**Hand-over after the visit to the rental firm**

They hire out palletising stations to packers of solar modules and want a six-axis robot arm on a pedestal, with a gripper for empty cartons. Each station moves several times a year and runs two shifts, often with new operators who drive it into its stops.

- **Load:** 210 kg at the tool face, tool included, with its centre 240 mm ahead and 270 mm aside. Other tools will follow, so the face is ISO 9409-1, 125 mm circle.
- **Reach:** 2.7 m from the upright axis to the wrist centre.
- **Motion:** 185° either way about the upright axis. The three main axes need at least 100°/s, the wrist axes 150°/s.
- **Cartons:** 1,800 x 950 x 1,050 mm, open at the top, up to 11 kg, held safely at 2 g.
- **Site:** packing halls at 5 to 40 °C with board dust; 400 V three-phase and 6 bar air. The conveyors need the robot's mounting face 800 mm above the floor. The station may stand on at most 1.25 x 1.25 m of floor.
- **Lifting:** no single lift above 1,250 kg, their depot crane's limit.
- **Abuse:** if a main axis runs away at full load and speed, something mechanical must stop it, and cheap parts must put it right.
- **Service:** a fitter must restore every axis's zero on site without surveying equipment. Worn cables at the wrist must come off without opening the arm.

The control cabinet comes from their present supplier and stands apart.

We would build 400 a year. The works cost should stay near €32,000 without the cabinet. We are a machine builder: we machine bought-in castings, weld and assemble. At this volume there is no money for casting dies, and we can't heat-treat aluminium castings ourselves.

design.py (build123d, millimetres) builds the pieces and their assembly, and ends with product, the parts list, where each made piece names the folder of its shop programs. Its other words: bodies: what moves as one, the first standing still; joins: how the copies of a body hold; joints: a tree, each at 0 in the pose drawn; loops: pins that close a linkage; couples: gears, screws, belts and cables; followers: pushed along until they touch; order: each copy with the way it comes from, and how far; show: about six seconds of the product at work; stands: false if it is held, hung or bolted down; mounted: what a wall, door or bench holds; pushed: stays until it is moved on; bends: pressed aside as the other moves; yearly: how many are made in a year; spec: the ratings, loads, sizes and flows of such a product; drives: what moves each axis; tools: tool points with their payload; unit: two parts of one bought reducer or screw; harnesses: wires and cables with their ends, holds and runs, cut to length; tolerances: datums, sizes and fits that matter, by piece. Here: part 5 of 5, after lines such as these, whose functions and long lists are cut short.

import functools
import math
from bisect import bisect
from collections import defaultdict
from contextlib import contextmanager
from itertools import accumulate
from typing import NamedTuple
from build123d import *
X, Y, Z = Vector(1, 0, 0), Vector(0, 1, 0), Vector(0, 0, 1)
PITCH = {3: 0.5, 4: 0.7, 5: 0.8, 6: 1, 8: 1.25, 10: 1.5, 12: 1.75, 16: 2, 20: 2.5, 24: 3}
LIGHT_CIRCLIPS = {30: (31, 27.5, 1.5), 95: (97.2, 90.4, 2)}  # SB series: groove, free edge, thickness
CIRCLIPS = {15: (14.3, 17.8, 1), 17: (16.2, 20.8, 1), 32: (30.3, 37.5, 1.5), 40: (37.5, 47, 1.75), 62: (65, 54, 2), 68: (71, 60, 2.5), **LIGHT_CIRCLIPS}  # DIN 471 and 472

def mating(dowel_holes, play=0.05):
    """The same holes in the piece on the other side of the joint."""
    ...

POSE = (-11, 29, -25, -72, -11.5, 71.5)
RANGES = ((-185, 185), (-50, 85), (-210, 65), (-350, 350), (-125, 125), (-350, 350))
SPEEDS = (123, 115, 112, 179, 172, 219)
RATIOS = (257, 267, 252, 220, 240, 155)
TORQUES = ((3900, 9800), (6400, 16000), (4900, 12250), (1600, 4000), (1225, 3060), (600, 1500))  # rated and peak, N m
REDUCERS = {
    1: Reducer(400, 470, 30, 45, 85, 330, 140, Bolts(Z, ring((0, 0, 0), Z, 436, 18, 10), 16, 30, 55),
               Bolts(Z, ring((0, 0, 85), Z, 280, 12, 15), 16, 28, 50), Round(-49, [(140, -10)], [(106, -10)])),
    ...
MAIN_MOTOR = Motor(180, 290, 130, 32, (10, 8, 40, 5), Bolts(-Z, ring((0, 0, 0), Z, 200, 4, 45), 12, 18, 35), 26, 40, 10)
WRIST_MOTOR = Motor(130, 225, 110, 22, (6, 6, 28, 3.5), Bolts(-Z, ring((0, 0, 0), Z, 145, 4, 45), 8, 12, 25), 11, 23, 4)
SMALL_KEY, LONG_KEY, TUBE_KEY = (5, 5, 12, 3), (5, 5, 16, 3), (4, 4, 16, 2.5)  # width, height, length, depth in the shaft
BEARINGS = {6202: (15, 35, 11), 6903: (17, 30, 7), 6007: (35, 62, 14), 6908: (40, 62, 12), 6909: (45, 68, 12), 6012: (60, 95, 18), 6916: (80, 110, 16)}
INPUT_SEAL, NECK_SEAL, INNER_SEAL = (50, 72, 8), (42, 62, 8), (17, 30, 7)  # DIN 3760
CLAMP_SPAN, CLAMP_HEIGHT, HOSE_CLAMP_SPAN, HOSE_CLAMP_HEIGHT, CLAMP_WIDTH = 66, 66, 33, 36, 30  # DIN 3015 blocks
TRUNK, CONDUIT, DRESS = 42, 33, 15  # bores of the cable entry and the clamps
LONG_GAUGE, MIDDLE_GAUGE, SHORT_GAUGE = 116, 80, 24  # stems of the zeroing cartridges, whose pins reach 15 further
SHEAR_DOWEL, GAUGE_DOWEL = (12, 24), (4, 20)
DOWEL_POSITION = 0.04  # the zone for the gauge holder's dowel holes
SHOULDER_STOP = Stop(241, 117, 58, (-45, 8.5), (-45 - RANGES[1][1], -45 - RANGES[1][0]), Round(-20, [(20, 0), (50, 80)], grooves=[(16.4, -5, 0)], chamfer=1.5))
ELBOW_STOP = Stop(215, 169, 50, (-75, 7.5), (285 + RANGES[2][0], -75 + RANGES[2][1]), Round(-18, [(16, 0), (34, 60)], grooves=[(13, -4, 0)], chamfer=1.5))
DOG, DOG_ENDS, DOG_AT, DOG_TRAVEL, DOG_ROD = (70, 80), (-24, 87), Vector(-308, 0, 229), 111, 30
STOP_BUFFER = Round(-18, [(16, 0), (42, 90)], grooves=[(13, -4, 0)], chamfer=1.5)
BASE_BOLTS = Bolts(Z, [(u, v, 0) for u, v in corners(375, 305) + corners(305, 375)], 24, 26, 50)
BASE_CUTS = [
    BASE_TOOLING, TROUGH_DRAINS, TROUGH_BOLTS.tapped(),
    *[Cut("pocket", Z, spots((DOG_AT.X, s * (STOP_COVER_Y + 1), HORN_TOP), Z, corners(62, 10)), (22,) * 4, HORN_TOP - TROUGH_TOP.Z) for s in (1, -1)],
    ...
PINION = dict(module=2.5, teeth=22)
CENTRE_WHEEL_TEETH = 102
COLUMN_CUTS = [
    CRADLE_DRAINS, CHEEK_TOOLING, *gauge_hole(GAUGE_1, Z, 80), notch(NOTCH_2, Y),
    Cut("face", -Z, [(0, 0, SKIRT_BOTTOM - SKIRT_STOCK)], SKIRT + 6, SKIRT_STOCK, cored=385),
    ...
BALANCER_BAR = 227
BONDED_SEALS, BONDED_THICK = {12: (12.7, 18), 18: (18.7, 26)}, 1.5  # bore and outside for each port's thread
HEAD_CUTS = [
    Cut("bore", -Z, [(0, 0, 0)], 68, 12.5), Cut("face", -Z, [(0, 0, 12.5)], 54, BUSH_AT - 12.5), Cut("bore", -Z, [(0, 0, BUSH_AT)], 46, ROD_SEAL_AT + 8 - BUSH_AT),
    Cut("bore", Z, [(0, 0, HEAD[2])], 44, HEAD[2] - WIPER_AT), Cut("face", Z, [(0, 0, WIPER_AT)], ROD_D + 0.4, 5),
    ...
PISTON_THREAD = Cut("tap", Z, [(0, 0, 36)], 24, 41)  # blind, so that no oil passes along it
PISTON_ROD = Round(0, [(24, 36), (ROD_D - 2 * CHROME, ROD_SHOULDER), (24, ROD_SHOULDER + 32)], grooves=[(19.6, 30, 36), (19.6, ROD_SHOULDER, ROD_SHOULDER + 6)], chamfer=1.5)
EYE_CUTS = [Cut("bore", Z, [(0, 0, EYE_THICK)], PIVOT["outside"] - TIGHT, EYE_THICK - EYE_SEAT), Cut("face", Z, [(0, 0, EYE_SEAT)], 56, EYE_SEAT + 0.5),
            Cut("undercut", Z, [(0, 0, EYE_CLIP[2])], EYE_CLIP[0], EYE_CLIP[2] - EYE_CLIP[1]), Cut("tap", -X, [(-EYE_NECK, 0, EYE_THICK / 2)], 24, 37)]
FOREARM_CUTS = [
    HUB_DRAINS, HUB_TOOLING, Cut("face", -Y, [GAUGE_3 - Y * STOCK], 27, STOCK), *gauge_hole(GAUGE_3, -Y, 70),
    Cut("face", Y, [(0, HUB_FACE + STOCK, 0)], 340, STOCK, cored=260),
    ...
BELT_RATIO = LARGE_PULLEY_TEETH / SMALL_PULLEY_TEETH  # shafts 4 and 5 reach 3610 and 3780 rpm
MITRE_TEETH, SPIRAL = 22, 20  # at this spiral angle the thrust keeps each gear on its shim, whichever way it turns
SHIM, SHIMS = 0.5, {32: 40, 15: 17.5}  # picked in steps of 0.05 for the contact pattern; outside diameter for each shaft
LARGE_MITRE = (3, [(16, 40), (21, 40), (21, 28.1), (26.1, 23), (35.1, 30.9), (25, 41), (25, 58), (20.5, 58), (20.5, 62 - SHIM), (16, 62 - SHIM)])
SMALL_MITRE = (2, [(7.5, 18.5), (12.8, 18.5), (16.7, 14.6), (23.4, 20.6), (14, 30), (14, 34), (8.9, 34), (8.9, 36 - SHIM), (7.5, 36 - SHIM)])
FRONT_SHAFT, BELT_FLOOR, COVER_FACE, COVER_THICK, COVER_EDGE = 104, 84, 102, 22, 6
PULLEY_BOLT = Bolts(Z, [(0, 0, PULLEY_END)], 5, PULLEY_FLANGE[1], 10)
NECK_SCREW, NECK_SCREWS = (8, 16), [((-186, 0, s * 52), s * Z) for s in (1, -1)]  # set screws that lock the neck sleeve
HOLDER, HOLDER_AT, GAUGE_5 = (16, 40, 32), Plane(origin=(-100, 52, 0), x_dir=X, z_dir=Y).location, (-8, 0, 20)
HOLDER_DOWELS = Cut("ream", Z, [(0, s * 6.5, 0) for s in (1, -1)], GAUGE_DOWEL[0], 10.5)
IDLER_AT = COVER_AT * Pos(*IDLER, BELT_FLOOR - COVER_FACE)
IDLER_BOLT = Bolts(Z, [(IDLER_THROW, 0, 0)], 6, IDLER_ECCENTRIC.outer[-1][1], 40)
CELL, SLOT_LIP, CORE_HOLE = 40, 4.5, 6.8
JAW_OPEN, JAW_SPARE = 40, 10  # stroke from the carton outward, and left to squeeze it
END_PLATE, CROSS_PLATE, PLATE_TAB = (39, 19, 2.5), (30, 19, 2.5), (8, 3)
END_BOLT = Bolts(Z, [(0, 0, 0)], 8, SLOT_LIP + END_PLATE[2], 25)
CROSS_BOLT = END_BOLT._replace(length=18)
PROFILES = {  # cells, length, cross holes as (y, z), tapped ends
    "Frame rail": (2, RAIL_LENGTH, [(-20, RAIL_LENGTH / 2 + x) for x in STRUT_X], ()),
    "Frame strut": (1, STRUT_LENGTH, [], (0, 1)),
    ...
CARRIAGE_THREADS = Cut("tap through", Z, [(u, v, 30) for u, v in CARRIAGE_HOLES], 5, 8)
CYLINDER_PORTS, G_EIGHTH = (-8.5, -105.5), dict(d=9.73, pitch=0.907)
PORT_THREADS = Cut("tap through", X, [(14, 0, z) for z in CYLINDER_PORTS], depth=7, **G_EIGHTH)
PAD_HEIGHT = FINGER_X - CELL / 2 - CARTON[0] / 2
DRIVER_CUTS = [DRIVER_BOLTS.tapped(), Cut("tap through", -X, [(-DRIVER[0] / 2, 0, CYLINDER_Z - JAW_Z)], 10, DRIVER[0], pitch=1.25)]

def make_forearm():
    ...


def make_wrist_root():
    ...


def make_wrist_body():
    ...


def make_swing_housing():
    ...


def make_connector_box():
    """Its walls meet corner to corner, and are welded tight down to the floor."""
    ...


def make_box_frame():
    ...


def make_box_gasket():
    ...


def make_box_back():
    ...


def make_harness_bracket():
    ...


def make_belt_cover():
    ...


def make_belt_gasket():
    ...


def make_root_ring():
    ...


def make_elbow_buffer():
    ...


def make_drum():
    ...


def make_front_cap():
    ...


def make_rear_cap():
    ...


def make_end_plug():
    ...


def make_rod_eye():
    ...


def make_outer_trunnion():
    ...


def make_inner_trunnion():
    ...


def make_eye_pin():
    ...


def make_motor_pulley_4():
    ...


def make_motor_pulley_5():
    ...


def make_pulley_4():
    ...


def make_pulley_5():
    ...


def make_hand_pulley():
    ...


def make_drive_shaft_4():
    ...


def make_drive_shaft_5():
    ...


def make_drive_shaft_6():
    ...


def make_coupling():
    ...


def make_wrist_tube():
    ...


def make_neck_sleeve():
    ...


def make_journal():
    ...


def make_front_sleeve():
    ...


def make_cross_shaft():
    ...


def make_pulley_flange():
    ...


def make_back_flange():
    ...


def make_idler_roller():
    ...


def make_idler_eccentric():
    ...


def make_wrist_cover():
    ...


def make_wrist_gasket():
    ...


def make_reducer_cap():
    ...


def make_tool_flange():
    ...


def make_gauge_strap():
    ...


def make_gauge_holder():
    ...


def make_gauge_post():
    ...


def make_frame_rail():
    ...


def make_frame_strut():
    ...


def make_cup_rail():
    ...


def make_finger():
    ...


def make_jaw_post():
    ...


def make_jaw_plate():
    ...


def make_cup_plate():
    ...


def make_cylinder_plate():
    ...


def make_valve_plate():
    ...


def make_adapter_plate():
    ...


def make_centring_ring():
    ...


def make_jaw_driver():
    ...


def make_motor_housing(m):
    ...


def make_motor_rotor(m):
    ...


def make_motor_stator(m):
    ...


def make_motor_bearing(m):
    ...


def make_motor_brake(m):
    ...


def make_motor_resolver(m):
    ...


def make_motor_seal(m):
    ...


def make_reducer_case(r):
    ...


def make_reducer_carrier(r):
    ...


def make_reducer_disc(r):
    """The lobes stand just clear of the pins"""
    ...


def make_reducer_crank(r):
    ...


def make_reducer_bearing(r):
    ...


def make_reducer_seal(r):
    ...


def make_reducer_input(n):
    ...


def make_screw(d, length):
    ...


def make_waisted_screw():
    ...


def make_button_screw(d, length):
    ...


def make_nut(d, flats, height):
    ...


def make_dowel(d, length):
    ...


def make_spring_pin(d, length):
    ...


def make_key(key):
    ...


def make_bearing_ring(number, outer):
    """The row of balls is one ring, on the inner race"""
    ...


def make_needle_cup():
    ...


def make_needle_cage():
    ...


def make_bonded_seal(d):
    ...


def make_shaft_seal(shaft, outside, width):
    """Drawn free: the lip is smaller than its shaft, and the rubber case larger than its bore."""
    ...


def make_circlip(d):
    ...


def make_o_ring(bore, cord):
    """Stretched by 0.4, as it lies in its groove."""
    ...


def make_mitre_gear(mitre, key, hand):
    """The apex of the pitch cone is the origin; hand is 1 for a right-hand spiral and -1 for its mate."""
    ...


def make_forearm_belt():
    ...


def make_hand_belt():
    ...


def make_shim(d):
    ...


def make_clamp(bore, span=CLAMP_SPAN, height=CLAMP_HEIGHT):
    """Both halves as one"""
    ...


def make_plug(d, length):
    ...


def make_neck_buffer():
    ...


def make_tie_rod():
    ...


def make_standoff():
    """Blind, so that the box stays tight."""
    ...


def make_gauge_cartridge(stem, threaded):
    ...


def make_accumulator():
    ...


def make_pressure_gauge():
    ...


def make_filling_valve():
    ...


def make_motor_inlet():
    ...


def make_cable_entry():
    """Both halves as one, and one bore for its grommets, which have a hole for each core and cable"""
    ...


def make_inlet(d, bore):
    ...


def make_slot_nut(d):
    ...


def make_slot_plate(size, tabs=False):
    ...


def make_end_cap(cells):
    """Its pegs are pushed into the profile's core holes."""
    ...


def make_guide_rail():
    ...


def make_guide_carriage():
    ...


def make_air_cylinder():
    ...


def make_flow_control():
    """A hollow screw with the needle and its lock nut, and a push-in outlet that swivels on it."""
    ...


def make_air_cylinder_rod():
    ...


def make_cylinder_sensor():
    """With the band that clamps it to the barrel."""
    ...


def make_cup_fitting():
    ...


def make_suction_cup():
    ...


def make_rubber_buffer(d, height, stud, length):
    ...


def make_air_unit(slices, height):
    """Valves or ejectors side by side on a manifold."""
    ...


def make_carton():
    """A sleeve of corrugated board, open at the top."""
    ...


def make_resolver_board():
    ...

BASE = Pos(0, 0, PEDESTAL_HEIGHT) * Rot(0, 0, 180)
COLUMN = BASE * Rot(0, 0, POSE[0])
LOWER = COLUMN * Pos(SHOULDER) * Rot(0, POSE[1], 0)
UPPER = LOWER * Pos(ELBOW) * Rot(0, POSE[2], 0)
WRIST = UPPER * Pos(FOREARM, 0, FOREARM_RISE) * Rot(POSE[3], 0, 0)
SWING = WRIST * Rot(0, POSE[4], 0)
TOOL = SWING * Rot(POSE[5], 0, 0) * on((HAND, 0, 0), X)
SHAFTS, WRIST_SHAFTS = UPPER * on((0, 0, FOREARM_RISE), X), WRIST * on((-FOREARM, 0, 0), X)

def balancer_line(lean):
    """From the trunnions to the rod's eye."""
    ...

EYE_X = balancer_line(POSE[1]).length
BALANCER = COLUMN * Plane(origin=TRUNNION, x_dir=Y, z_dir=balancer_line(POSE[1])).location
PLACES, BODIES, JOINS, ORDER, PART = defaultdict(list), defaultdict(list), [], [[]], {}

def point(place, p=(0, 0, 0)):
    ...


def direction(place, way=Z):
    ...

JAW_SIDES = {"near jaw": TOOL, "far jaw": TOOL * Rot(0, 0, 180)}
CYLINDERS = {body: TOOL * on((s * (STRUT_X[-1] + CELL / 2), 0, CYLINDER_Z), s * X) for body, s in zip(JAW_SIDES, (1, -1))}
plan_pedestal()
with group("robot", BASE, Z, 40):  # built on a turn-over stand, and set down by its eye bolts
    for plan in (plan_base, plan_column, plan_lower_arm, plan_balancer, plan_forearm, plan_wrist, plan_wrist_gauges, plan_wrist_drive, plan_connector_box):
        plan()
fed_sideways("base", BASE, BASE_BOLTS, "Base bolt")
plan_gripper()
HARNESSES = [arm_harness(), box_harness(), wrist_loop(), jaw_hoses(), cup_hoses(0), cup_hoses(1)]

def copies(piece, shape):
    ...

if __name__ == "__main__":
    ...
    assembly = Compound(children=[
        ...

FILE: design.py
        *copies("Tie rod", make_tie_rod()),  # Tie rod
        *copies("Nut M12", make_nut(12, 18, 10.8)),  # Nut M12
        *copies("End plug", make_end_plug()),  # End plug
        *copies("Bonded seal M18", make_bonded_seal(18)),  # Bonded seal M18
        *copies("Accumulator", make_accumulator()),  # Accumulator
        *copies("Small plug", make_plug(12, 12)),  # Small plug
        *copies("Drum", make_drum()),  # Drum
        *copies("Front cap", make_front_cap()),  # Front cap
        *copies("Rear cap", make_rear_cap()),  # Rear cap
        *copies("Bonded seal M12", make_bonded_seal(12)),  # Bonded seal M12
        *copies("Pressure gauge", make_pressure_gauge()),  # Pressure gauge
        *copies("Filling valve", make_filling_valve()),  # Filling valve
        *copies("Rod eye", make_rod_eye()),  # Rod eye
        *copies("Circlip 62", make_circlip(62)),  # Circlip 62
        *copies("Outer trunnion", make_outer_trunnion()),  # Outer trunnion
        *copies("Inner trunnion", make_inner_trunnion()),  # Inner trunnion
        *copies("Eye pin", make_eye_pin()),  # Eye pin
        *copies("Circlip 40", make_circlip(40)),  # Circlip 40
        *copies("Forearm", make_forearm()),  # Forearm
        *copies("O-ring 275x3", make_o_ring(275, 3)),  # O-ring 275x3
        *copies("Reducer 3 case", make_reducer_case(REDUCERS[3])),  # Reducer 3 case
        *copies("Reducer 3 seal", make_reducer_seal(REDUCERS[3])),  # Reducer 3 seal
        *copies("Reducer 3 carrier", make_reducer_carrier(REDUCERS[3])),  # Reducer 3 carrier
        *copies("Reducer 3 input", make_reducer_input(3)),  # Reducer 3 input
        *copies("Reducer 3 bearing", make_reducer_bearing(REDUCERS[3])),  # Reducer 3 bearing
        *copies("Reducer 3 disc", make_reducer_disc(REDUCERS[3])),  # Reducer 3 disc
        *copies("Reducer 3 crank", make_reducer_crank(REDUCERS[3])),  # Reducer 3 crank
        *copies("Elbow buffer", make_elbow_buffer()),  # Elbow buffer
        *copies("Harness bracket", make_harness_bracket()),  # Harness bracket
        *copies("O-ring 132x2", make_o_ring(132, 2)),  # O-ring 132x2
        *copies("O-ring 180x2", make_o_ring(180, 2)),  # O-ring 180x2
        *copies("Spring pin 12x24", make_spring_pin(*SHEAR_DOWEL)),  # Spring pin 12x24
        *copies("Wrist root", make_wrist_root()),  # Wrist root
        *copies("Root ring", make_root_ring()),  # Root ring
        *copies("Root seal", make_shaft_seal(60, 80, 8)),  # Root seal
        *copies("Hose clamp", make_clamp(DRESS, HOSE_CLAMP_SPAN, HOSE_CLAMP_HEIGHT)),  # Hose clamp
        *copies("O-ring 196x2", make_o_ring(196, 2)),  # O-ring 196x2
        *copies("Wrist body", make_wrist_body()),  # Wrist body
        *copies("Neck buffer", make_neck_buffer()),  # Neck buffer
        *copies("O-ring 110x2", make_o_ring(110, 2)),  # O-ring 110x2
        *copies("O-ring 126x2", make_o_ring(126, 2)),  # O-ring 126x2
        *copies("Wrist tube", make_wrist_tube()),  # Wrist tube
        *copies("Neck seal", make_shaft_seal(*NECK_SEAL)),  # Neck seal
        *copies("Input seal", make_shaft_seal(*INPUT_SEAL)),  # Input seal
        *copies("O-ring 52x2", make_o_ring(52, 2)),  # O-ring 52x2
        *copies("Bearing 6908 inner", make_bearing_ring(6908, outer=False)),  # Bearing 6908 inner
        *copies("Bearing 6908 outer", make_bearing_ring(6908, outer=True)),  # Bearing 6908 outer
        *copies("Bearing 6007 inner", make_bearing_ring(6007, outer=False)),  # Bearing 6007 inner
        *copies("Bearing 6007 outer", make_bearing_ring(6007, outer=True)),  # Bearing 6007 outer
        *copies("Neck sleeve", make_neck_sleeve()),  # Neck sleeve
        *copies("O-ring 72x2", make_o_ring(72, 2)),  # O-ring 72x2
        *copies("Key 5x16", make_key(LONG_KEY)),  # Key 5x16
        *copies("Shim 32", make_shim(32)),  # Shim 32
        *copies("Large mitre gear", make_mitre_gear(LARGE_MITRE, LONG_KEY, 1)),  # Large mitre gear
        *copies("Large mitre mate", make_mitre_gear(LARGE_MITRE, LONG_KEY, -1)),  # Large mitre mate
        *copies("Circlip 32", make_circlip(32)),  # Circlip 32
        *copies("Drive shaft 6", make_drive_shaft_6()),  # Drive shaft 6
        *copies("Needle cup", make_needle_cup()),  # Needle cup
        *copies("Needle cage", make_needle_cage()),  # Needle cage
        *copies("Bearing 6903 inner", make_bearing_ring(6903, outer=False)),  # Bearing 6903 inner
        *copies("Bearing 6903 outer", make_bearing_ring(6903, outer=True)),  # Bearing 6903 outer
        *copies("Circlip 17", make_circlip(17)),  # Circlip 17
        *copies("Circlip 30", make_circlip(30)),  # Circlip 30
        *copies("Inner shaft seal", make_shaft_seal(*INNER_SEAL)),  # Inner shaft seal
        *copies("Key 5x12", make_key(SMALL_KEY)),  # Key 5x12
        *copies("Shim 15", make_shim(15)),  # Shim 15
        *copies("Small mitre gear", make_mitre_gear(SMALL_MITRE, SMALL_KEY, 1)),  # Small mitre gear
        *copies("Small mitre mate", make_mitre_gear(SMALL_MITRE, SMALL_KEY, -1)),  # Small mitre mate
        *copies("Circlip 15", make_circlip(15)),  # Circlip 15
        *copies("Reducer 4 case", make_reducer_case(REDUCERS[4])),  # Reducer 4 case
        *copies("Reducer 4 seal", make_reducer_seal(REDUCERS[4])),  # Reducer 4 seal
        *copies("Reducer 4 carrier", make_reducer_carrier(REDUCERS[4])),  # Reducer 4 carrier
        *copies("Reducer 4 input", make_reducer_input(4)),  # Reducer 4 input
        *copies("Reducer 4 bearing", make_reducer_bearing(REDUCERS[4])),  # Reducer 4 bearing
        *copies("Reducer 4 disc", make_reducer_disc(REDUCERS[4])),  # Reducer 4 disc
        *copies("Reducer 4 crank", make_reducer_crank(REDUCERS[4])),  # Reducer 4 crank
        *copies("Swing housing", make_swing_housing()),  # Swing housing
        *copies("Bearing 6916 inner", make_bearing_ring(6916, outer=False)),  # Bearing 6916 inner
        *copies("Bearing 6916 outer", make_bearing_ring(6916, outer=True)),  # Bearing 6916 outer
        *copies("Reducer 5 case", make_reducer_case(REDUCERS[5])),  # Reducer 5 case
        *copies("Reducer 5 seal", make_reducer_seal(REDUCERS[5])),  # Reducer 5 seal
        *copies("Reducer 5 carrier", make_reducer_carrier(REDUCERS[5])),  # Reducer 5 carrier
        *copies("Reducer 5 input", make_reducer_input(5)),  # Reducer 5 input
        *copies("Reducer 5 bearing", make_reducer_bearing(REDUCERS[5])),  # Reducer 5 bearing
        *copies("Reducer 5 disc", make_reducer_disc(REDUCERS[5])),  # Reducer 5 disc
        *copies("Reducer 5 crank", make_reducer_crank(REDUCERS[5])),  # Reducer 5 crank
        *copies("Reducer cap", make_reducer_cap()),  # Reducer cap
        *copies("Cross shaft", make_cross_shaft()),  # Cross shaft
        *copies("Journal", make_journal()),  # Journal
        *copies("Cross shaft seal", make_shaft_seal(20, 28, 6)),  # Cross shaft seal
        *copies("O-ring 46x2", make_o_ring(46, 2)),  # O-ring 46x2
        *copies("Bearing 6202 inner", make_bearing_ring(6202, outer=False)),  # Bearing 6202 inner
        *copies("Bearing 6202 outer", make_bearing_ring(6202, outer=True)),  # Bearing 6202 outer
        *copies("Front sleeve", make_front_sleeve()),  # Front sleeve
        *copies("Hand pulley", make_hand_pulley()),  # Hand pulley
        *copies("Hand belt", make_hand_belt()),  # Hand belt
        *copies("Pulley flange", make_pulley_flange()),  # Pulley flange
        *copies("Back flange", make_back_flange()),  # Back flange
        *copies("Button screw", make_button_screw(PULLEY_BOLT.d, PULLEY_BOLT.length)),  # Button screw
        *copies("Idler eccentric", make_idler_eccentric()),  # Idler eccentric
        *copies("Idler roller", make_idler_roller()),  # Idler roller
        *copies("Idler screw", make_button_screw(IDLER_BOLT.d, IDLER_BOLT.length)),  # Idler screw
        *copies("Wrist gasket", make_wrist_gasket()),  # Wrist gasket
        *copies("Wrist cover", make_wrist_cover()),  # Wrist cover
        *copies("O-ring 160x2", make_o_ring(160, 2)),  # O-ring 160x2
        *copies("Reducer 6 case", make_reducer_case(REDUCERS[6])),  # Reducer 6 case
        *copies("Reducer 6 seal", make_reducer_seal(REDUCERS[6])),  # Reducer 6 seal
        *copies("Reducer 6 carrier", make_reducer_carrier(REDUCERS[6])),  # Reducer 6 carrier
        *copies("Reducer 6 input", make_reducer_input(6)),  # Reducer 6 input
        *copies("Reducer 6 bearing", make_reducer_bearing(REDUCERS[6])),  # Reducer 6 bearing
        *copies("Reducer 6 disc", make_reducer_disc(REDUCERS[6])),  # Reducer 6 disc
        *copies("Reducer 6 crank", make_reducer_crank(REDUCERS[6])),  # Reducer 6 crank
        *copies("Tool flange", make_tool_flange()),  # Tool flange
        *copies("O-ring 66x2", make_o_ring(66, 2)),  # O-ring 66x2
        *copies("Dowel 4x20", make_dowel(*GAUGE_DOWEL)),  # Dowel 4x20
        *copies("Gauge strap", make_gauge_strap()),  # Gauge strap
        *copies("Short cartridge", make_gauge_cartridge(SHORT_GAUGE, SHORT_GAUGE)),  # Short cartridge
        *copies("Gauge holder", make_gauge_holder()),  # Gauge holder
        *copies("Gauge post", make_gauge_post()),  # Gauge post
        *copies("Drive shaft 4", make_drive_shaft_4()),  # Drive shaft 4
        *copies("Bearing 6012 inner", make_bearing_ring(6012, outer=False)),  # Bearing 6012 inner
        *copies("Bearing 6012 outer", make_bearing_ring(6012, outer=True)),  # Bearing 6012 outer
        *copies("Key 4x16", make_key(TUBE_KEY)),  # Key 4x16
        *copies("Circlip 95", make_circlip(95)),  # Circlip 95
        *copies("Pulley 4", make_pulley_4()),  # Pulley 4
        *copies("Drive shaft 5", make_drive_shaft_5()),  # Drive shaft 5
        *copies("Bearing 6909 inner", make_bearing_ring(6909, outer=False)),  # Bearing 6909 inner
        *copies("Bearing 6909 outer", make_bearing_ring(6909, outer=True)),  # Bearing 6909 outer
        *copies("Circlip 68", make_circlip(68)),  # Circlip 68
        *copies("Pulley 5", make_pulley_5()),  # Pulley 5
        *copies("Forearm belt", make_forearm_belt()),  # Forearm belt
        *copies("Wrist motor housing", make_motor_housing(WRIST_MOTOR)),  # Wrist motor housing
        *copies("Wrist motor stator", make_motor_stator(WRIST_MOTOR)),  # Wrist motor stator
        *copies("Wrist motor brake", make_motor_brake(WRIST_MOTOR)),  # Wrist motor brake
        *copies("Wrist motor resolver", make_motor_resolver(WRIST_MOTOR)),  # Wrist motor resolver
        *copies("Wrist motor seal", make_motor_seal(WRIST_MOTOR)),  # Wrist motor seal
        *copies("Wrist motor bearing", make_motor_bearing(WRIST_MOTOR)),  # Wrist motor bearing
        *copies("Wrist motor rotor", make_motor_rotor(WRIST_MOTOR)),  # Wrist motor rotor
        *copies("Motor pulley 4", make_motor_pulley_4()),  # Motor pulley 4
        *copies("Waisted screw", make_waisted_screw()),  # Waisted screw
        *copies("Motor pulley 5", make_motor_pulley_5()),  # Motor pulley 5
        *copies("Coupling", make_coupling()),  # Coupling
        *copies("Belt gasket", make_belt_gasket()),  # Belt gasket
        *copies("Belt cover", make_belt_cover()),  # Belt cover
        *copies("Connector box", make_connector_box()),  # Connector box
        *copies("Box frame", make_box_frame()),  # Box frame
        *copies("Box gasket", make_box_gasket()),  # Box gasket
        *copies("Box back", make_box_back()),  # Box back
        *copies("Cable entry", make_cable_entry()),  # Cable entry
        *copies("Standoff", make_standoff()),  # Standoff
        *copies("Motor inlet", make_motor_inlet()),  # Motor inlet
        *copies("Nut M4", make_nut(4, 7, 3.2)),  # Nut M4
        *copies("Data inlet", make_inlet(25, 19)),  # Data inlet
        *copies("Inlet nut M25", make_nut(25, 30, 4)),  # Inlet nut M25
        *copies("Tool inlet", make_inlet(16, 11)),  # Tool inlet
        *copies("Inlet nut M16", make_nut(16, 20, 4)),  # Inlet nut M16
        *copies("Air inlet", make_inlet(16, 8)),  # Air inlet
        *copies("Nut M8", make_nut(8, 13, 6.8)),  # Nut M8
        *copies("Resolver board", make_resolver_board()),  # Resolver board
        *copies("Tool dowel", make_dowel(10, 20)),  # Tool dowel
        *copies("Frame strut", make_frame_strut()),  # Frame strut
        *copies("Slot nut M8", make_slot_nut(8)),  # Slot nut M8
        *copies("Frame rail", make_frame_rail()),  # Frame rail
        *copies("End plate", make_slot_plate(END_PLATE, tabs=True)),  # End plate
        *copies("End screw", make_button_screw(END_BOLT.d, END_BOLT.length)),  # End screw
        *copies("Cross plate", make_slot_plate(CROSS_PLATE)),  # Cross plate
        *copies("Cross screw", make_button_screw(CROSS_BOLT.d, CROSS_BOLT.length)),  # Cross screw
        *copies("End cap 40", make_end_cap(1)),  # End cap 40
        *copies("End cap 80", make_end_cap(2)),  # End cap 80
        *copies("Adapter plate", make_adapter_plate()),  # Adapter plate
        *copies("Centring ring", make_centring_ring()),  # Centring ring
        *copies("Cup rail", make_cup_rail()),  # Cup rail
        *copies("Cup plate", make_cup_plate()),  # Cup plate
        *copies("Cup fitting", make_cup_fitting()),  # Cup fitting
        *copies("Suction cup", make_suction_cup()),  # Suction cup
        *copies("Cup nut", make_nut(14, 19, 5)),  # Cup nut
        *copies("Valve plate", make_valve_plate()),  # Valve plate
        *copies("Valve block", make_air_unit(4, 72)),  # Valve block
        *copies("Ejector block", make_air_unit(8, 64)),  # Ejector block
        *copies("Slot nut M5", make_slot_nut(5)),  # Slot nut M5
        *copies("Guide rail", make_guide_rail()),  # Guide rail
        *copies("Guide carriage", make_guide_carriage()),  # Guide carriage
        *copies("Cylinder plate", make_cylinder_plate()),  # Cylinder plate
        *copies("Air cylinder", make_air_cylinder()),  # Air cylinder
        *copies("Air cylinder rod", make_air_cylinder_rod()),  # Air cylinder rod
        *copies("Cylinder sensor", make_cylinder_sensor()),  # Cylinder sensor
        *copies("Flow control", make_flow_control()),  # Flow control
        *copies("Cylinder nut", make_nut(22, 30, 10)),  # Cylinder nut
        *copies("Rod nut", make_nut(10, 16, 5)),  # Rod nut
        *copies("Jaw driver", make_jaw_driver()),  # Jaw driver
        *copies("Jaw plate", make_jaw_plate()),  # Jaw plate
        *copies("Finger", make_finger()),  # Finger
        *copies("Jaw post", make_jaw_post()),  # Jaw post
        *copies("Finger pad", make_rubber_buffer(40, PAD_HEIGHT, 8, 11)),  # Finger pad
        *copies("Carton", make_carton()),  # Carton
        *copies("Screw M6x10", make_screw(6, 10)),  # Screw M6x10
        *copies("Screw M16x55", make_screw(16, 55)),  # Screw M16x55
        *copies("Screw M16x50", make_screw(16, 50)),  # Screw M16x50
        *copies("Screw M5x16", make_screw(5, 16)),  # Screw M5x16
        *copies("Screw M12x35", make_screw(12, 35)),  # Screw M12x35
        *copies("Screw M16x60", make_screw(16, 60)),  # Screw M16x60
        *copies("Screw M6x120", make_screw(6, 120)),  # Screw M6x120
        *copies("Screw M6x20", make_screw(6, 20)),  # Screw M6x20
        *copies("Screw M12x50", make_screw(12, 50)),  # Screw M12x50
        *copies("Screw M8x16", make_screw(8, 16)),  # Screw M8x16
        *copies("Screw M6x65", make_screw(6, 65)),  # Screw M6x65
        *copies("Screw M6x70", make_screw(6, 70)),  # Screw M6x70
        *copies("Screw M10x40", make_screw(10, 40)),  # Screw M10x40
        *copies("Screw M10x50", make_screw(10, 50)),  # Screw M10x50
        *copies("Screw M6x40", make_screw(6, 40)),  # Screw M6x40
        *copies("Screw M10x35", make_screw(10, 35)),  # Screw M10x35
        *copies("Screw M12x80", make_screw(12, 80)),  # Screw M12x80
        *copies("Screw M8x40", make_screw(8, 40)),  # Screw M8x40
        *copies("Screw M6x30", make_screw(6, 30)),  # Screw M6x30
        *copies("Screw M5x20", make_screw(5, 20)),  # Screw M5x20
        *copies("Screw M8x25", make_screw(8, 25)),  # Screw M8x25
        *copies("Screw M5x40", make_screw(5, 40)),  # Screw M5x40
        *copies("Screw M5x12", make_screw(5, 12)),  # Screw M5x12
        *copies("Screw M4x12", make_screw(4, 12)),  # Screw M4x12
        *copies("Screw M3x8", make_screw(3, 8)),  # Screw M3x8
        *copies("Screw M5x25", make_screw(5, 25)),  # Screw M5x25
        *copies("Screw M6x16", make_screw(6, 16)),  # Screw M6x16
        *copies("Screw M8x30", make_screw(8, 30)),  # Screw M8x30
        *copies("Screw M10x30", make_screw(10, 30)),  # Screw M10x30
    ])

ORANGE, GREY, WHITE, BLACK = "#ff8200 paint", "#4a4d55 paint", "#f0f0ee paint", "#1e2028 paint"
IRON, CAST_ALUMINIUM, ALUMINIUM, STEEL, ALLOY_STEEL = "ductile iron", "aluminium A356", "aluminium 6061-T6", "mild steel S235", "alloy steel 42CrMo4"


def made(material, finish, *names):
    return {name: {"folder": name.lower().replace(" ", "_"), "material": material, "finish": finish} for name in names}


def thread(d, start, end, pitch=0, male=True):
    return {"male": male, "d": d, "pitch": pitch or PITCH[d], "from": [0, 0, start], "to": [0, 0, end]}


def tapped_holes(cut):
    return [{**thread(cut.d, 0, 0, cut.pitch, False), "from": list(Vector(p)), "to": list(Vector(p) - cut.way * cut.depth)} for p in cut.points]


def bought(name, material, finish, grams, *threads, **more):
    return {"bought": name, "material": material, "finish": finish, "grams": round(grams, 1), **({"threads": list(threads)} if threads else {}), **more}


def unit(prefix, name, grams, parts):
    """The parts of a bought unit, with the grams of each."""
    return {f"{prefix} {part}": bought(name, *looks, mass) for (part, looks), mass in zip(parts.items(), grams)}


MOTOR_PARTS = dict(housing=("aluminium", BLACK), stator=("electrical steel and copper", "copper"), rotor=("steel and magnets", "steel"),
                   bearing=("bearing steel", "steel"), brake=("steel", "zinc steel"), resolver=("electrical steel and copper", "brass"),
                   seal=("rubber FKM", "black rubber"))
REDUCER_PARTS = dict(case=("steel", ORANGE), carrier=("steel", "blackened steel"), input=("hardened steel", "steel"), disc=("bearing steel", "steel"),
                     crank=("hardened steel", "steel"), bearing=("bearing steel", "ground steel"), seal=("rubber NBR", "black rubber"))
REDUCER_KINDS = {  # kind, ratio, grams of its parts
    1: ("hollow ", 55.4, (27400, 43600, 9300, 7500, 2100, 3000, 250)),
    2: ("", 267, (20800, 40200, 600, 7300, 2500, 2400, 190)),
    3: ("", 252, (11200, 19700, 600, 3600, 1200, 1300, 120)),
    4: ("hollow ", 121, (4250, 7500, 400, 1270, 370, 440, 45)),
    5: ("", 132, (3800, 5100, 600, 1040, 330, 370, 35)),
    6: ("", 155, (2600, 2900, 120, 630, 190, 270, 18)),
}
GUIDE, AIR_CYLINDER = "profile rail and carriage 20, standard, 180 long, 17.8 kN", "round air cylinder 25 x 50, G1/8, with adjustable end cushioning and a two-point 24 V sensor with lead, 295 N at 6 bar"
SUCTION_CUP = "bellows suction cup 60 mm on a bulkhead holder M14x1, 95 N"

PIECES = {
    **made(STEEL, WHITE, "Pedestal top", "Pedestal leg", "Pedestal beam", "Pedestal foot"),
    **made(IRON, GREY, "Base"),
    **made("structural steel S355", GREY, "Stop cover"),
    **made(IRON, ORANGE, "Column", "Lower arm", "Wrist body", "Swing housing"),
    **made(CAST_ALUMINIUM, ORANGE, "Forearm", "Wrist root"),
    **made("steel DC01", GREY, "Connector box"),
    **made(STEEL, GREY, "Box frame", "Box back"),
    **made("steel DC01", ORANGE, "Drum", "Front cap", "Rear cap", "Belt cover"),
    **made(STEEL, "zinc steel", "Harness bracket", "Pulley flange", "Back flange", "Gauge strap", "Gauge holder"),
    **made("structural steel S355", "blackened steel", "Cable tube", "Barrel", "End plug", "Yoke", "Cylinder head", "Rod eye", "Root ring", "Rod plate"),
    **made(ALLOY_STEEL, "zinc steel", "Outer trunnion", "Inner trunnion", "Eye pin", "Stop dog", "Stop rod", "Tool flange", "Gauge post"),
    **made(ALLOY_STEEL, "steel", "Drive shaft 4", "Drive shaft 5", "Coupling", "Wrist tube", "Neck sleeve", "Journal", "Front sleeve", "Cross shaft"),
    **made(ALLOY_STEEL, "chrome", "Piston rod"),
    **made("bearing steel 100Cr6", "steel", "Drive shaft 6"),  # the needles run on it
    **made("case-hardening steel 16MnCr5", "steel", "Motor pinion"),
    **made("phosphor bronze", "bronze", "Rod bush", "Piston"),
    **made("aluminium 7075-T6", "aluminium", "Motor pulley 4", "Motor pulley 5", "Pulley 5"),
    **made("steel C45", "blackened steel", "Pulley 4", "Idler roller", "Idler eccentric"),
    **made(ALUMINIUM, ORANGE, "Wrist cover", "Reducer cap"),
    **made(ALUMINIUM, "aluminium", "Hand pulley", "Clamp post", "Adapter plate", "Centring ring", "Jaw plate", "Cup plate", "Cylinder plate", "Valve plate", "Jaw driver"),
    **made("aluminium 6063-T6", "aluminium", *PROFILES),
    **made("FR4", "green", "Resolver board"),
    **made("acetal (POM)", "#e8e2d0 plastic", "Stop buffer", "Shoulder buffer", "Elbow buffer", "Tube liner"),
    **made("rubber NBR", "black rubber", "Belt gasket", "Wrist gasket", "Box gasket"),
    **unit("Main motor", f"AC servo motor 400 V, 30 N m at {MAIN_MOTOR.amps} A, to 5300 rpm, 16 kW for a stroke and 5.5 kW without end, with 24 V brake of 43 N m and resolver",
           (6000, 9400, 5000, 360, 2400, 450, 24), MOTOR_PARTS),
    **unit("Wrist motor", f"AC servo motor 400 V, 9 N m at {WRIST_MOTOR.amps} A, to 7000 rpm, 6.5 kW for a stroke and 2.8 kW without end, with 24 V brake of 13 N m and resolver",
           (2600, 4100, 2200, 160, 1050, 200, 10), MOTOR_PARTS),
    **{name: part for n, (kind, ratio, grams) in REDUCER_KINDS.items()
       for name, part in unit(f"Reducer {n}", f"{kind}cycloidal reducer {ratio}:1, {TORQUES[n - 1][0]} N m, with main bearings", grams, REDUCER_PARTS).items()},
    **{name: {"bought": name.replace("Screw", "ISO4762")} for name in PLACES if name.startswith("Screw")},
    **{f"Nut M{d}": {"bought": f"ISO4032 M{d}"} for d in (4, 8, 12)},
    **{f"Bearing {n} {which}": bought(f"deep groove ball bearing {n}-{'2RS' if n == 6916 else '2Z'} C3, {a} x {b} x {w}", "bearing steel", "steel", share * (b * b - a * a) * w / 230)
       for n, (a, b, w) in BEARINGS.items() for which, share in (("inner", 0.35), ("outer", 0.65))},
    **{f"Key {b}x{length}": bought(f"parallel key DIN6885 A {b} x {h} x {length}", "steel C45", "steel", b * h * length / 135) for b, h, length, _ in (SMALL_KEY, LONG_KEY, TUBE_KEY)},
    **{f"Slot nut M{d}": bought(f"T-slot nut for profile, slot 8, M{d}", "mild steel", "zinc steel", 13, thread(d, 1.2, -6.4, male=False)) for d in (5, 8)},
    **{f"Inlet nut M{d}": bought(f"lock nut M{d}x1.5", "brass", "nickel", d * 0.34, thread(d, 0, 4, 1.5, False)) for d in (16, 25)},
    "Base bolt": {"bought": f"ISO4017 M24x{BASE_BOLTS.length}"},
    "Base dowel": bought("hardened dowel pin ISO 8734 16 m6 x 30", "hardened steel", "steel", 47),
    "Flat dowel": bought("hardened locating pin 16 m6 x 30, flat-sided", "hardened steel", "steel", 44),
    "Tool dowel": bought("hardened dowel pin ISO 8734 10 m6 x 20", "hardened steel", "steel", 12),
    "Dowel 4x20": bought("hardened dowel pin ISO 8734 {} m6 x {}".format(*GAUGE_DOWEL), "hardened steel", "steel", 1.9),
    "Spring pin 12x24": bought("slotted spring pin ISO 8752 {} x {}, heavy duty, 104.1 kN".format(*SHEAR_DOWEL), "spring steel", "oiled spring steel", 13),
    "Set screw": {"bought": "ISO4026 M6x6"},
    "Neck screw": {"bought": "ISO4026 M{}x{}".format(*NECK_SCREW)},
    **{name: {"bought": f"ISO7380 M{bolts.d}x{bolts.length}"} for name, bolts in (
        ("Button screw", PULLEY_BOLT), ("Idler screw", IDLER_BOLT), ("End screw", END_BOLT), ("Cross screw", CROSS_BOLT))},
    "Waisted screw": bought("socket cap screw M8 x 25 with waisted shank, DIN 7964", "steel", "blackened steel", 13, thread(8, -12, -25)),
    "Rod nut": {"bought": "ISO4035 M10x1.25"},
    "Tie rod": {"bought": "ROD M12x355"},
    "Standoff": {"bought": "STANDOFF M3x10"},
    "Floor anchor": bought("bonded floor anchor M20 with washer and nut", "steel", "zinc steel", 220),
    "Tube seal": bought("rotary shaft seal 100 x 120 x 12, type A, nbr", "rubber NBR", "black rubber", 91),
    **{name: bought("rotary shaft seal {} x {} x {}, type A, fkm".format(*size), "rubber FKM", "black rubber", grams) for name, size, grams in (
        ("Root seal", (60, 80, 8), 38), ("Input seal", INPUT_SEAL, 37), ("Neck seal", NECK_SEAL, 29), ("Inner shaft seal", INNER_SEAL, 7), ("Cross shaft seal", (20, 28, 6), 4))},
    **unit("Needle", "drawn cup needle bearing HK1712, 17 x 23 x 12, 7.9 kN", (7, 5.6), dict(cup=("case-hardened sheet steel", "steel"), cage=("bearing steel", "steel"))),
    **{name: bought(f"O-ring {bore} x {cord}, NBR 70", "rubber NBR", "black rubber", int(bore) * int(cord) ** 2 / 320)
       for name in PLACES if name.startswith("O-ring") for bore, cord in [name.split()[1].split("x")]},

    "Rod seal": bought("hydraulic rod seal 36 x 46 x 7, PU U-cup, 400 bar", "TPU", "blue rubber", 4),
    "Rod wiper": bought("rod wiper 36 x 44 x 4, metal-cased, NBR", "rubber NBR", "black rubber", 4),
    "Piston seal": bought("hydraulic piston seal 56 x 46 x 7, PU U-cup, 400 bar", "TPU", "blue rubber", 5),
    "Buffer seal": bought("piston step seal 56 x 45.3 x 4.2, PTFE slide ring on an NBR energiser, 600 bar", "rubber NBR", "brown rubber", 6),
    **{f"Bonded seal M{d}": bought(f"bonded seal M{d}, {a} x {b} x {BONDED_THICK}, with NBR lip", "steel", "zinc steel", (b * b - a * a) / 130) for d, (a, b) in BONDED_SEALS.items()},
    **unit("Pivot", "spherical plain bearing GE 40 UK-2RS, 40 x 62 x 28, PTFE-lined and sealed, 277 kN", (150, 160),
           dict(inner=("bearing steel", "chrome"), outer=("bearing steel", "blackened steel"))),
    "Barrel seal": bought("O-ring 64 x 2, NBR 90", "rubber NBR", "black rubber", 1),
    "Oil plug": bought("magnetic screw plug DIN 908 M16x1.5 with seal", "steel", "zinc steel", 24, thread(16, 0, -12, 1.5)),
    "Small plug": bought("screw plug M12x1 with seal, 400 bar", "steel", "zinc steel", 14, thread(12, 0, -12, 1)),
    **{f"{size} cartridge": bought(f"zeroing gauge cartridge M12 with cap, stem {stem}", "steel", "zinc steel", grams, thread(12, 0, -12))
       for size, stem, grams in (("Long", LONG_GAUGE, 95), ("Middle", MIDDLE_GAUGE, 75))},
    "Short cartridge": bought(f"zeroing gauge cartridge M12 with cap, stem {SHORT_GAUGE}", "steel", "zinc steel", 45, thread(12, 0, -SHORT_GAUGE)),
    "Neck buffer": bought("rubber pad 20 x 9", "rubber NBR", "black rubber", 4),
    "Accumulator": bought("diaphragm accumulator 0.75 l, 330 bar, precharged to 108 bar, M18x1.5", "steel", BLACK, 3300, thread(18, 0, -14, 1.5)),
    "Pressure gauge": bought("pressure gauge 50 mm, 400 bar, back entry M12x1", "stainless steel", "steel", 150, thread(12, 0, -12, 1)),
    "Filling valve": bought("hydraulic filling valve with burst disc, 400 bar, M12x1", "steel", "zinc steel", 70, thread(12, 0, -12, 1)),
    **{f"Circlip {d}": bought(f"{'shaft circlip DIN 471' if groove < d else 'light bore circlip SB' if d in LIGHT_CIRCLIPS else 'bore circlip DIN 472'} {d} x {thick}", "spring steel", "blackened steel",
                              abs(groove ** 2 - edge ** 2) * thick / 170, flexible=True) for d, (groove, edge, thick) in CIRCLIPS.items()},
    **{f"{size} mitre {which}": bought(f"spiral mitre gear module {module}, {MITRE_TEETH} teeth, {hand} hand, hardened and ground", "hardened steel", "steel", grams)
       for size, module, grams in (("Large", 3, 410), ("Small", 2, 105)) for which, hand in (("gear", "right"), ("mate", "left"))},
    **{f"Shim {d}": bought(f"shim ring {d} x {outside} x {SHIM}", "spring steel", "steel", (outside ** 2 - d ** 2) * SHIM / 162) for d, outside in SHIMS.items()},
    "Forearm belt": bought("timing belt HTD 560-8M-20", "rubber CR", "black rubber", 63, flexible=True),
    "Hand belt": bought("timing belt HTD 400-5M-25", "rubber CR", "black rubber", 37, flexible=True),
    **{name: bought(f"clamp block DIN 3015 size {size}, bore {bore}", "PA6", "black plastic", grams) for name, size, bore, grams in (
        ("Conduit clamp", 6, CONDUIT, 140), ("Hose clamp", 3, DRESS, 50))},
    "Cable entry": bought("split cable entry frame 146 x 90 with its gasket and 16 slit multi-hole grommets, IP65", "PA6", "black plastic", 240),
    "Motor inlet": bought("heavy-duty panel connector size 24 B, 830 V, six modules of 3 x 40 A and 4 x 10 A, earth bars on its leading PE contacts",
                          "aluminium", "grey paint", 460),
    "Data inlet": bought("M23 panel socket, 12 poles, M25x1.5", "brass", "nickel", 70, thread(25, 0, 12, 1.5)),
    "Tool inlet": bought("M12 panel socket, 8 poles, M16x1.5", "brass", "nickel", 25, thread(16, 0, 12, 1.5)),
    "Air inlet": bought("push-in bulkhead fitting for 8 mm hose, M16x1.5", "brass", "nickel", 30, thread(16, 0, 12, 1.5)),
    "Guide rail": bought(GUIDE, "bearing steel", "ground steel", 400),
    "Guide carriage": bought(GUIDE, "bearing steel", "blackened steel", 300, *tapped_holes(CARRIAGE_THREADS)),
    "Air cylinder": bought(AIR_CYLINDER, "stainless steel 304 and aluminium", "aluminium", 180, thread(22, 0, 22, 1.5), *tapped_holes(PORT_THREADS)),
    "Air cylinder rod": bought(AIR_CYLINDER, "stainless steel", "chrome", 105, thread(10, 28 + JAW_SPARE, 50 + JAW_SPARE, 1.25)),
    "Cylinder nut": bought("thin nut M22x1.5", "steel", "zinc steel", 35, thread(22, 0, 10, 1.5, False)),
    "Flow control": bought("one-way flow control valve G1/8, meter-out, for 6 mm hose, 10 bar", "brass", "nickel", 25, thread(G_EIGHTH["d"], 0, -5.5, G_EIGHTH["pitch"])),
    "End plate": bought("standard fastener plate for profile, slot 8, with two tabs against turning", "steel", "zinc steel", 15),
    "Cross plate": bought("slot washer plate for profile, slot 8, 30 x 19 x 2.5", "steel", "zinc steel", 10),
    **{f"End cap {CELL * cells}": bought(f"push-in end cap for profile {CELL} x {CELL * cells}", "PA6", "black plastic", 7 * cells) for cells in (1, 2)},
    "Cup fitting": bought(SUCTION_CUP, "brass", "nickel", 45, thread(14, 0, -24, 1)),
    "Suction cup": bought(SUCTION_CUP, "rubber NBR", "black rubber", 19, flexible=True),
    "Cup nut": bought("thin nut M14x1", "brass", "nickel", 7, thread(14, 0, 5, 1, False)),
    "Finger pad": bought("rubber buffer 40 x 35 with stud M8 x 11", "rubber NR", "#6b4a32 rubber", 70, thread(8, 0, -11)),
    "Cylinder sensor": bought(AIR_CYLINDER, "PA6", "black plastic", 6),
    "Valve block": bought("fieldbus valve terminal, three double-solenoid 5/2 valves 24 V 1 W, pressure switch and three M8 sensor ports", "aluminium", "black plastic", 1500),
    "Ejector block": bought("vacuum ejector manifold, 8 nozzles with silencers and a vacuum switch each, 24 V IO-Link", "aluminium", "black plastic", 1200),
    "Carton": bought("corrugated carton 1800 x 1050 x 950", "card", "#c9a072 card", 6000, prop=True),
}
for bolts in (REDUCERS[2].case_bolts, REDUCERS[2].output_bolts, REDUCERS[3].case_bolts):  # their heads are painted with the arm
    PIECES[bolts.piece()]["finish"] = ORANGE
for n in (1, 2, 3, 4, 6):
    PIECES[f"Reducer {n} carrier"]["threads"] = tapped_holes(REDUCERS[n].output_bolts.tapped())
for name, shape in (("Stop buffer", STOP_BUFFER), ("Shoulder buffer", SHOULDER_STOP.buffer), ("Elbow buffer", ELBOW_STOP.buffer)):
    PIECES[name]["threads"] = [thread(shape.outer[0][0], shape.grooves[0][1], shape.start)]
PIECES["Piston rod"]["threads"] = [thread(24, 0, PISTON_ROD.grooves[0][1]), thread(24, PISTON_ROD.grooves[1][2], PISTON_ROD.outer[-1][1])]
for name, cuts in (("Base", BASE_CUTS), ("Column", COLUMN_CUTS), ("Forearm", FOREARM_CUTS), ("Rod eye", EYE_CUTS), ("Cylinder head", HEAD_CUTS),
                   ("Piston", [PISTON_THREAD]), ("Jaw driver", DRIVER_CUTS)):
    PIECES[name]["threads"] = [hole for cut in cuts if cut.kind.startswith("tap") for hole in tapped_holes(cut)]


def hinge(name, on_body, moves, place, axis, **more):
    return {"name": name, "type": "hinge", "on": on_body, "moves": moves, "at": point(place), "axis": direction(place, axis), **more}


def shaft_hinge(body, on_body, place, axis=Z):
    return hinge(body, on_body, body, place, axis)


def drum_swing(lean):
    drawn, there = (math.degrees(math.atan2(line.Z, line.X)) for line in (balancer_line(POSE[1]), balancer_line(lean)))
    return drawn - there


def mitre_pair(follows, drive):
    return {"follows": follows, "drive": drive, "ratio": -1, "between": [PART["mitre", follows], PART["mitre", drive]]}


def located(holes):
    """Dowel holes that are held to a close position."""
    return {"features": [{"at": list(Vector(p) - holes.way * holes.depth / 2), "d": holes.d, "position": DOWEL_POSITION} for p in holes.points]}


def move_to(*angles, jaws=0):
    return {**{f"A{k + 1}": angle - POSE[k] for k, angle in enumerate(angles)}, **dict.fromkeys(JAW_SIDES, jaws)}


LINKS = ("base", "column", "lower arm", "forearm", "wrist", "swing", "tool")
AXES = ((COLUMN, Z), (LOWER, Y), (UPPER, Y), (WRIST, X), (SWING, Y), (TOOL, Z))
INPUTS = ("centre wheel", "rotor 2", "rotor 3", "shaft 4", "input 5", "input 6")
FIRST_STAGE = CENTRE_WHEEL_TEETH / PINION["teeth"]
AHEAD = (FIRST_STAGE, 1, 1, BELT_RATIO, BELT_RATIO, 1)  # the ratio between each motor and its reducer

product = {
    "name": "Six-axis palletising robot, 210 kg, with pedestal and carton gripper",
    "yearly": 400,
    "pieces": PIECES,
    "bodies": dict(BODIES),
    "joins": JOINS,
    "joints": [
        *[hinge(f"A{k + 1}", LINKS[k], LINKS[k + 1], *AXES[k], range=[end - POSE[k] for end in RANGES[k]]) for k in range(6)],
        shaft_hinge("centre wheel", "column", COLUMN), shaft_hinge("rotor 2", "column", PART["place", 2]),
        shaft_hinge("rotor 1", "column", PART["place", 1], -Z),
        *[shaft_hinge(f"rotor {n}", "forearm", PART["place", n]) for n in (3, 4, 5)],
        shaft_hinge("shaft 4", "forearm", SHAFTS), shaft_hinge("shaft 5", "wrist", WRIST, -X), shaft_hinge("rotor 6", "wrist", WRIST, -X),
        shaft_hinge("input 5", "wrist", WRIST, -Y), shaft_hinge("cross shaft", "wrist", WRIST, Y),
        shaft_hinge("front shaft", "swing", SWING * Pos(FRONT_SHAFT, 0, 0), Y), shaft_hinge("input 6", "swing", SWING, X),
        shaft_hinge("idler", "swing", SWING * IDLER_AT),
        hinge("trunnions", "column", "drum", BALANCER, X, range=[drum_swing(70) - 0.5, drum_swing(RANGES[1][0]) + 0.5]),
        {"name": "balancer", "type": "slide", "on": "drum", "moves": "rod", "at": point(BALANCER), "axis": direction(BALANCER),
         "range": [balancer_line(0).length - 2 - EYE_X, balancer_line(RANGES[1][1]).length + 2 - EYE_X]},
        *[{"name": body, "type": "slide", "on": "tool", "moves": body, "at": point(CYLINDERS[body]), "axis": direction(frame, X), "range": [-JAW_SPARE, JAW_OPEN]}
          for body, frame in JAW_SIDES.items()],
        {"name": "dog", "type": "slide", "on": "base", "moves": "dog", "at": point(BASE, DOG_AT), "axis": direction(BASE, Y), "range": [-DOG_TRAVEL, DOG_TRAVEL]},
    ],
    "followers": [{"joint": "dog", "between": ["Stop dog-1", "Column-1"], "pushed": True}],
    "loops": [{"between": ["rod", "lower arm"], "at": point(BALANCER, Z * EYE_X), "axis": direction(BALANCER, X)}],
    "couples": [
        *[{"follows": INPUTS[k], "drive": f"A{k + 1}", "ratio": RATIOS[k] / AHEAD[k], "unit": True,
           "between": [f"Reducer {k + 1} input-1", f"Reducer {k + 1} {'case' if k == 4 else 'carrier'}-1"]} for k in range(6)],
        {"follows": "rotor 1", "drive": "centre wheel", "ratio": -FIRST_STAGE, "between": ["Motor pinion-1", "Reducer 1 input-1"]},
        {"follows": "rotor 4", "drive": "shaft 4", "between": ["Motor pulley 4-1", "Pulley 4-1"], "belt": "Forearm belt-1"},
        mitre_pair("shaft 5", "input 5"),
        {"follows": "rotor 5", "drive": "shaft 5", "between": ["Motor pulley 5-1", "Pulley 5-1"], "belt": "Forearm belt-2"},
        mitre_pair("front shaft", "input 6"),
        {"follows": "cross shaft", "drive": "front shaft", "between": ["Hand pulley-1", "Hand pulley-2"], "belt": "Hand belt-1"},
        {"follows": "idler", "drive": "front shaft", "between": ["Idler roller-1", "Hand pulley-2"], "belt": "Hand belt-1", "crossed": True},
        mitre_pair("rotor 6", "cross shaft"),
    ],
    "drives": [
        *[{"joint": f"A{k + 1}", "by": [PART["stator", k + 1], PART["rotor", k + 1]], "rated": TORQUES[k][0], "peak": TORQUES[k][1],
           "speed": SPEEDS[k], "brake": True, **({"with": "A4"} if k > 3 else {})} for k in range(6)],
        *[{"joint": body, "by": PART[body], "rated": 200, "peak": 247, "speed": 200} for body in JAW_SIDES],
    ],
    # The flange is rated for 210 kg, 240 ahead and 270 aside; the gripper drawn takes up more than 50 kg of that.
    "tools": [{"on": "Tool flange-1", "at": point(TOOL, (0, -270, 240)), "payload_kg": 160}],
    "bends": [[f"Finger pad-{k + 1}", "Carton-1"] for k in range(len(PLACES["Finger pad"]))],
    "tolerances": {"Wrist body": located(HOLDER_DOWELS.at(HOLDER_AT)), "Gauge holder": located(mating(HOLDER_DOWELS)), "together": [["Wrist root", "Gauge strap"]]},
    "harnesses": HARNESSES,
    "order": ORDER[0],
    "show": [
        {"move": move_to(-11, 5, -15, 0, 10, 0), "seconds": 1.2},
        {"move": move_to(75, 15, 0, 0, 75, 90), "seconds": 1.8},
        {"move": move_to(75, 38, -5, 0, 57, 90), "seconds": 0.8},
        {"move": move_to(75, 38, -5, 0, 57, 90, jaws=JAW_OPEN), "seconds": 0.4},
        {"move": move_to(75, 38, -5, 0, 57, 90), "seconds": 0.4},
        {"move": move_to(*POSE), "seconds": 2},
    ],
    "stands": False,
    "mounted": [f"{piece}-{k + 1}" for piece in ("Pedestal foot", "Floor anchor") for k in range(len(PLACES[piece]))],
    "spec": {"grams": 1070000 + 390000 + 70000,
             "volts": 400, "mates": [["Tool flange-1", "PCD 125"]], "loads": [{"in": "Barrel-1", "bar": BALANCER_BAR}]},
}
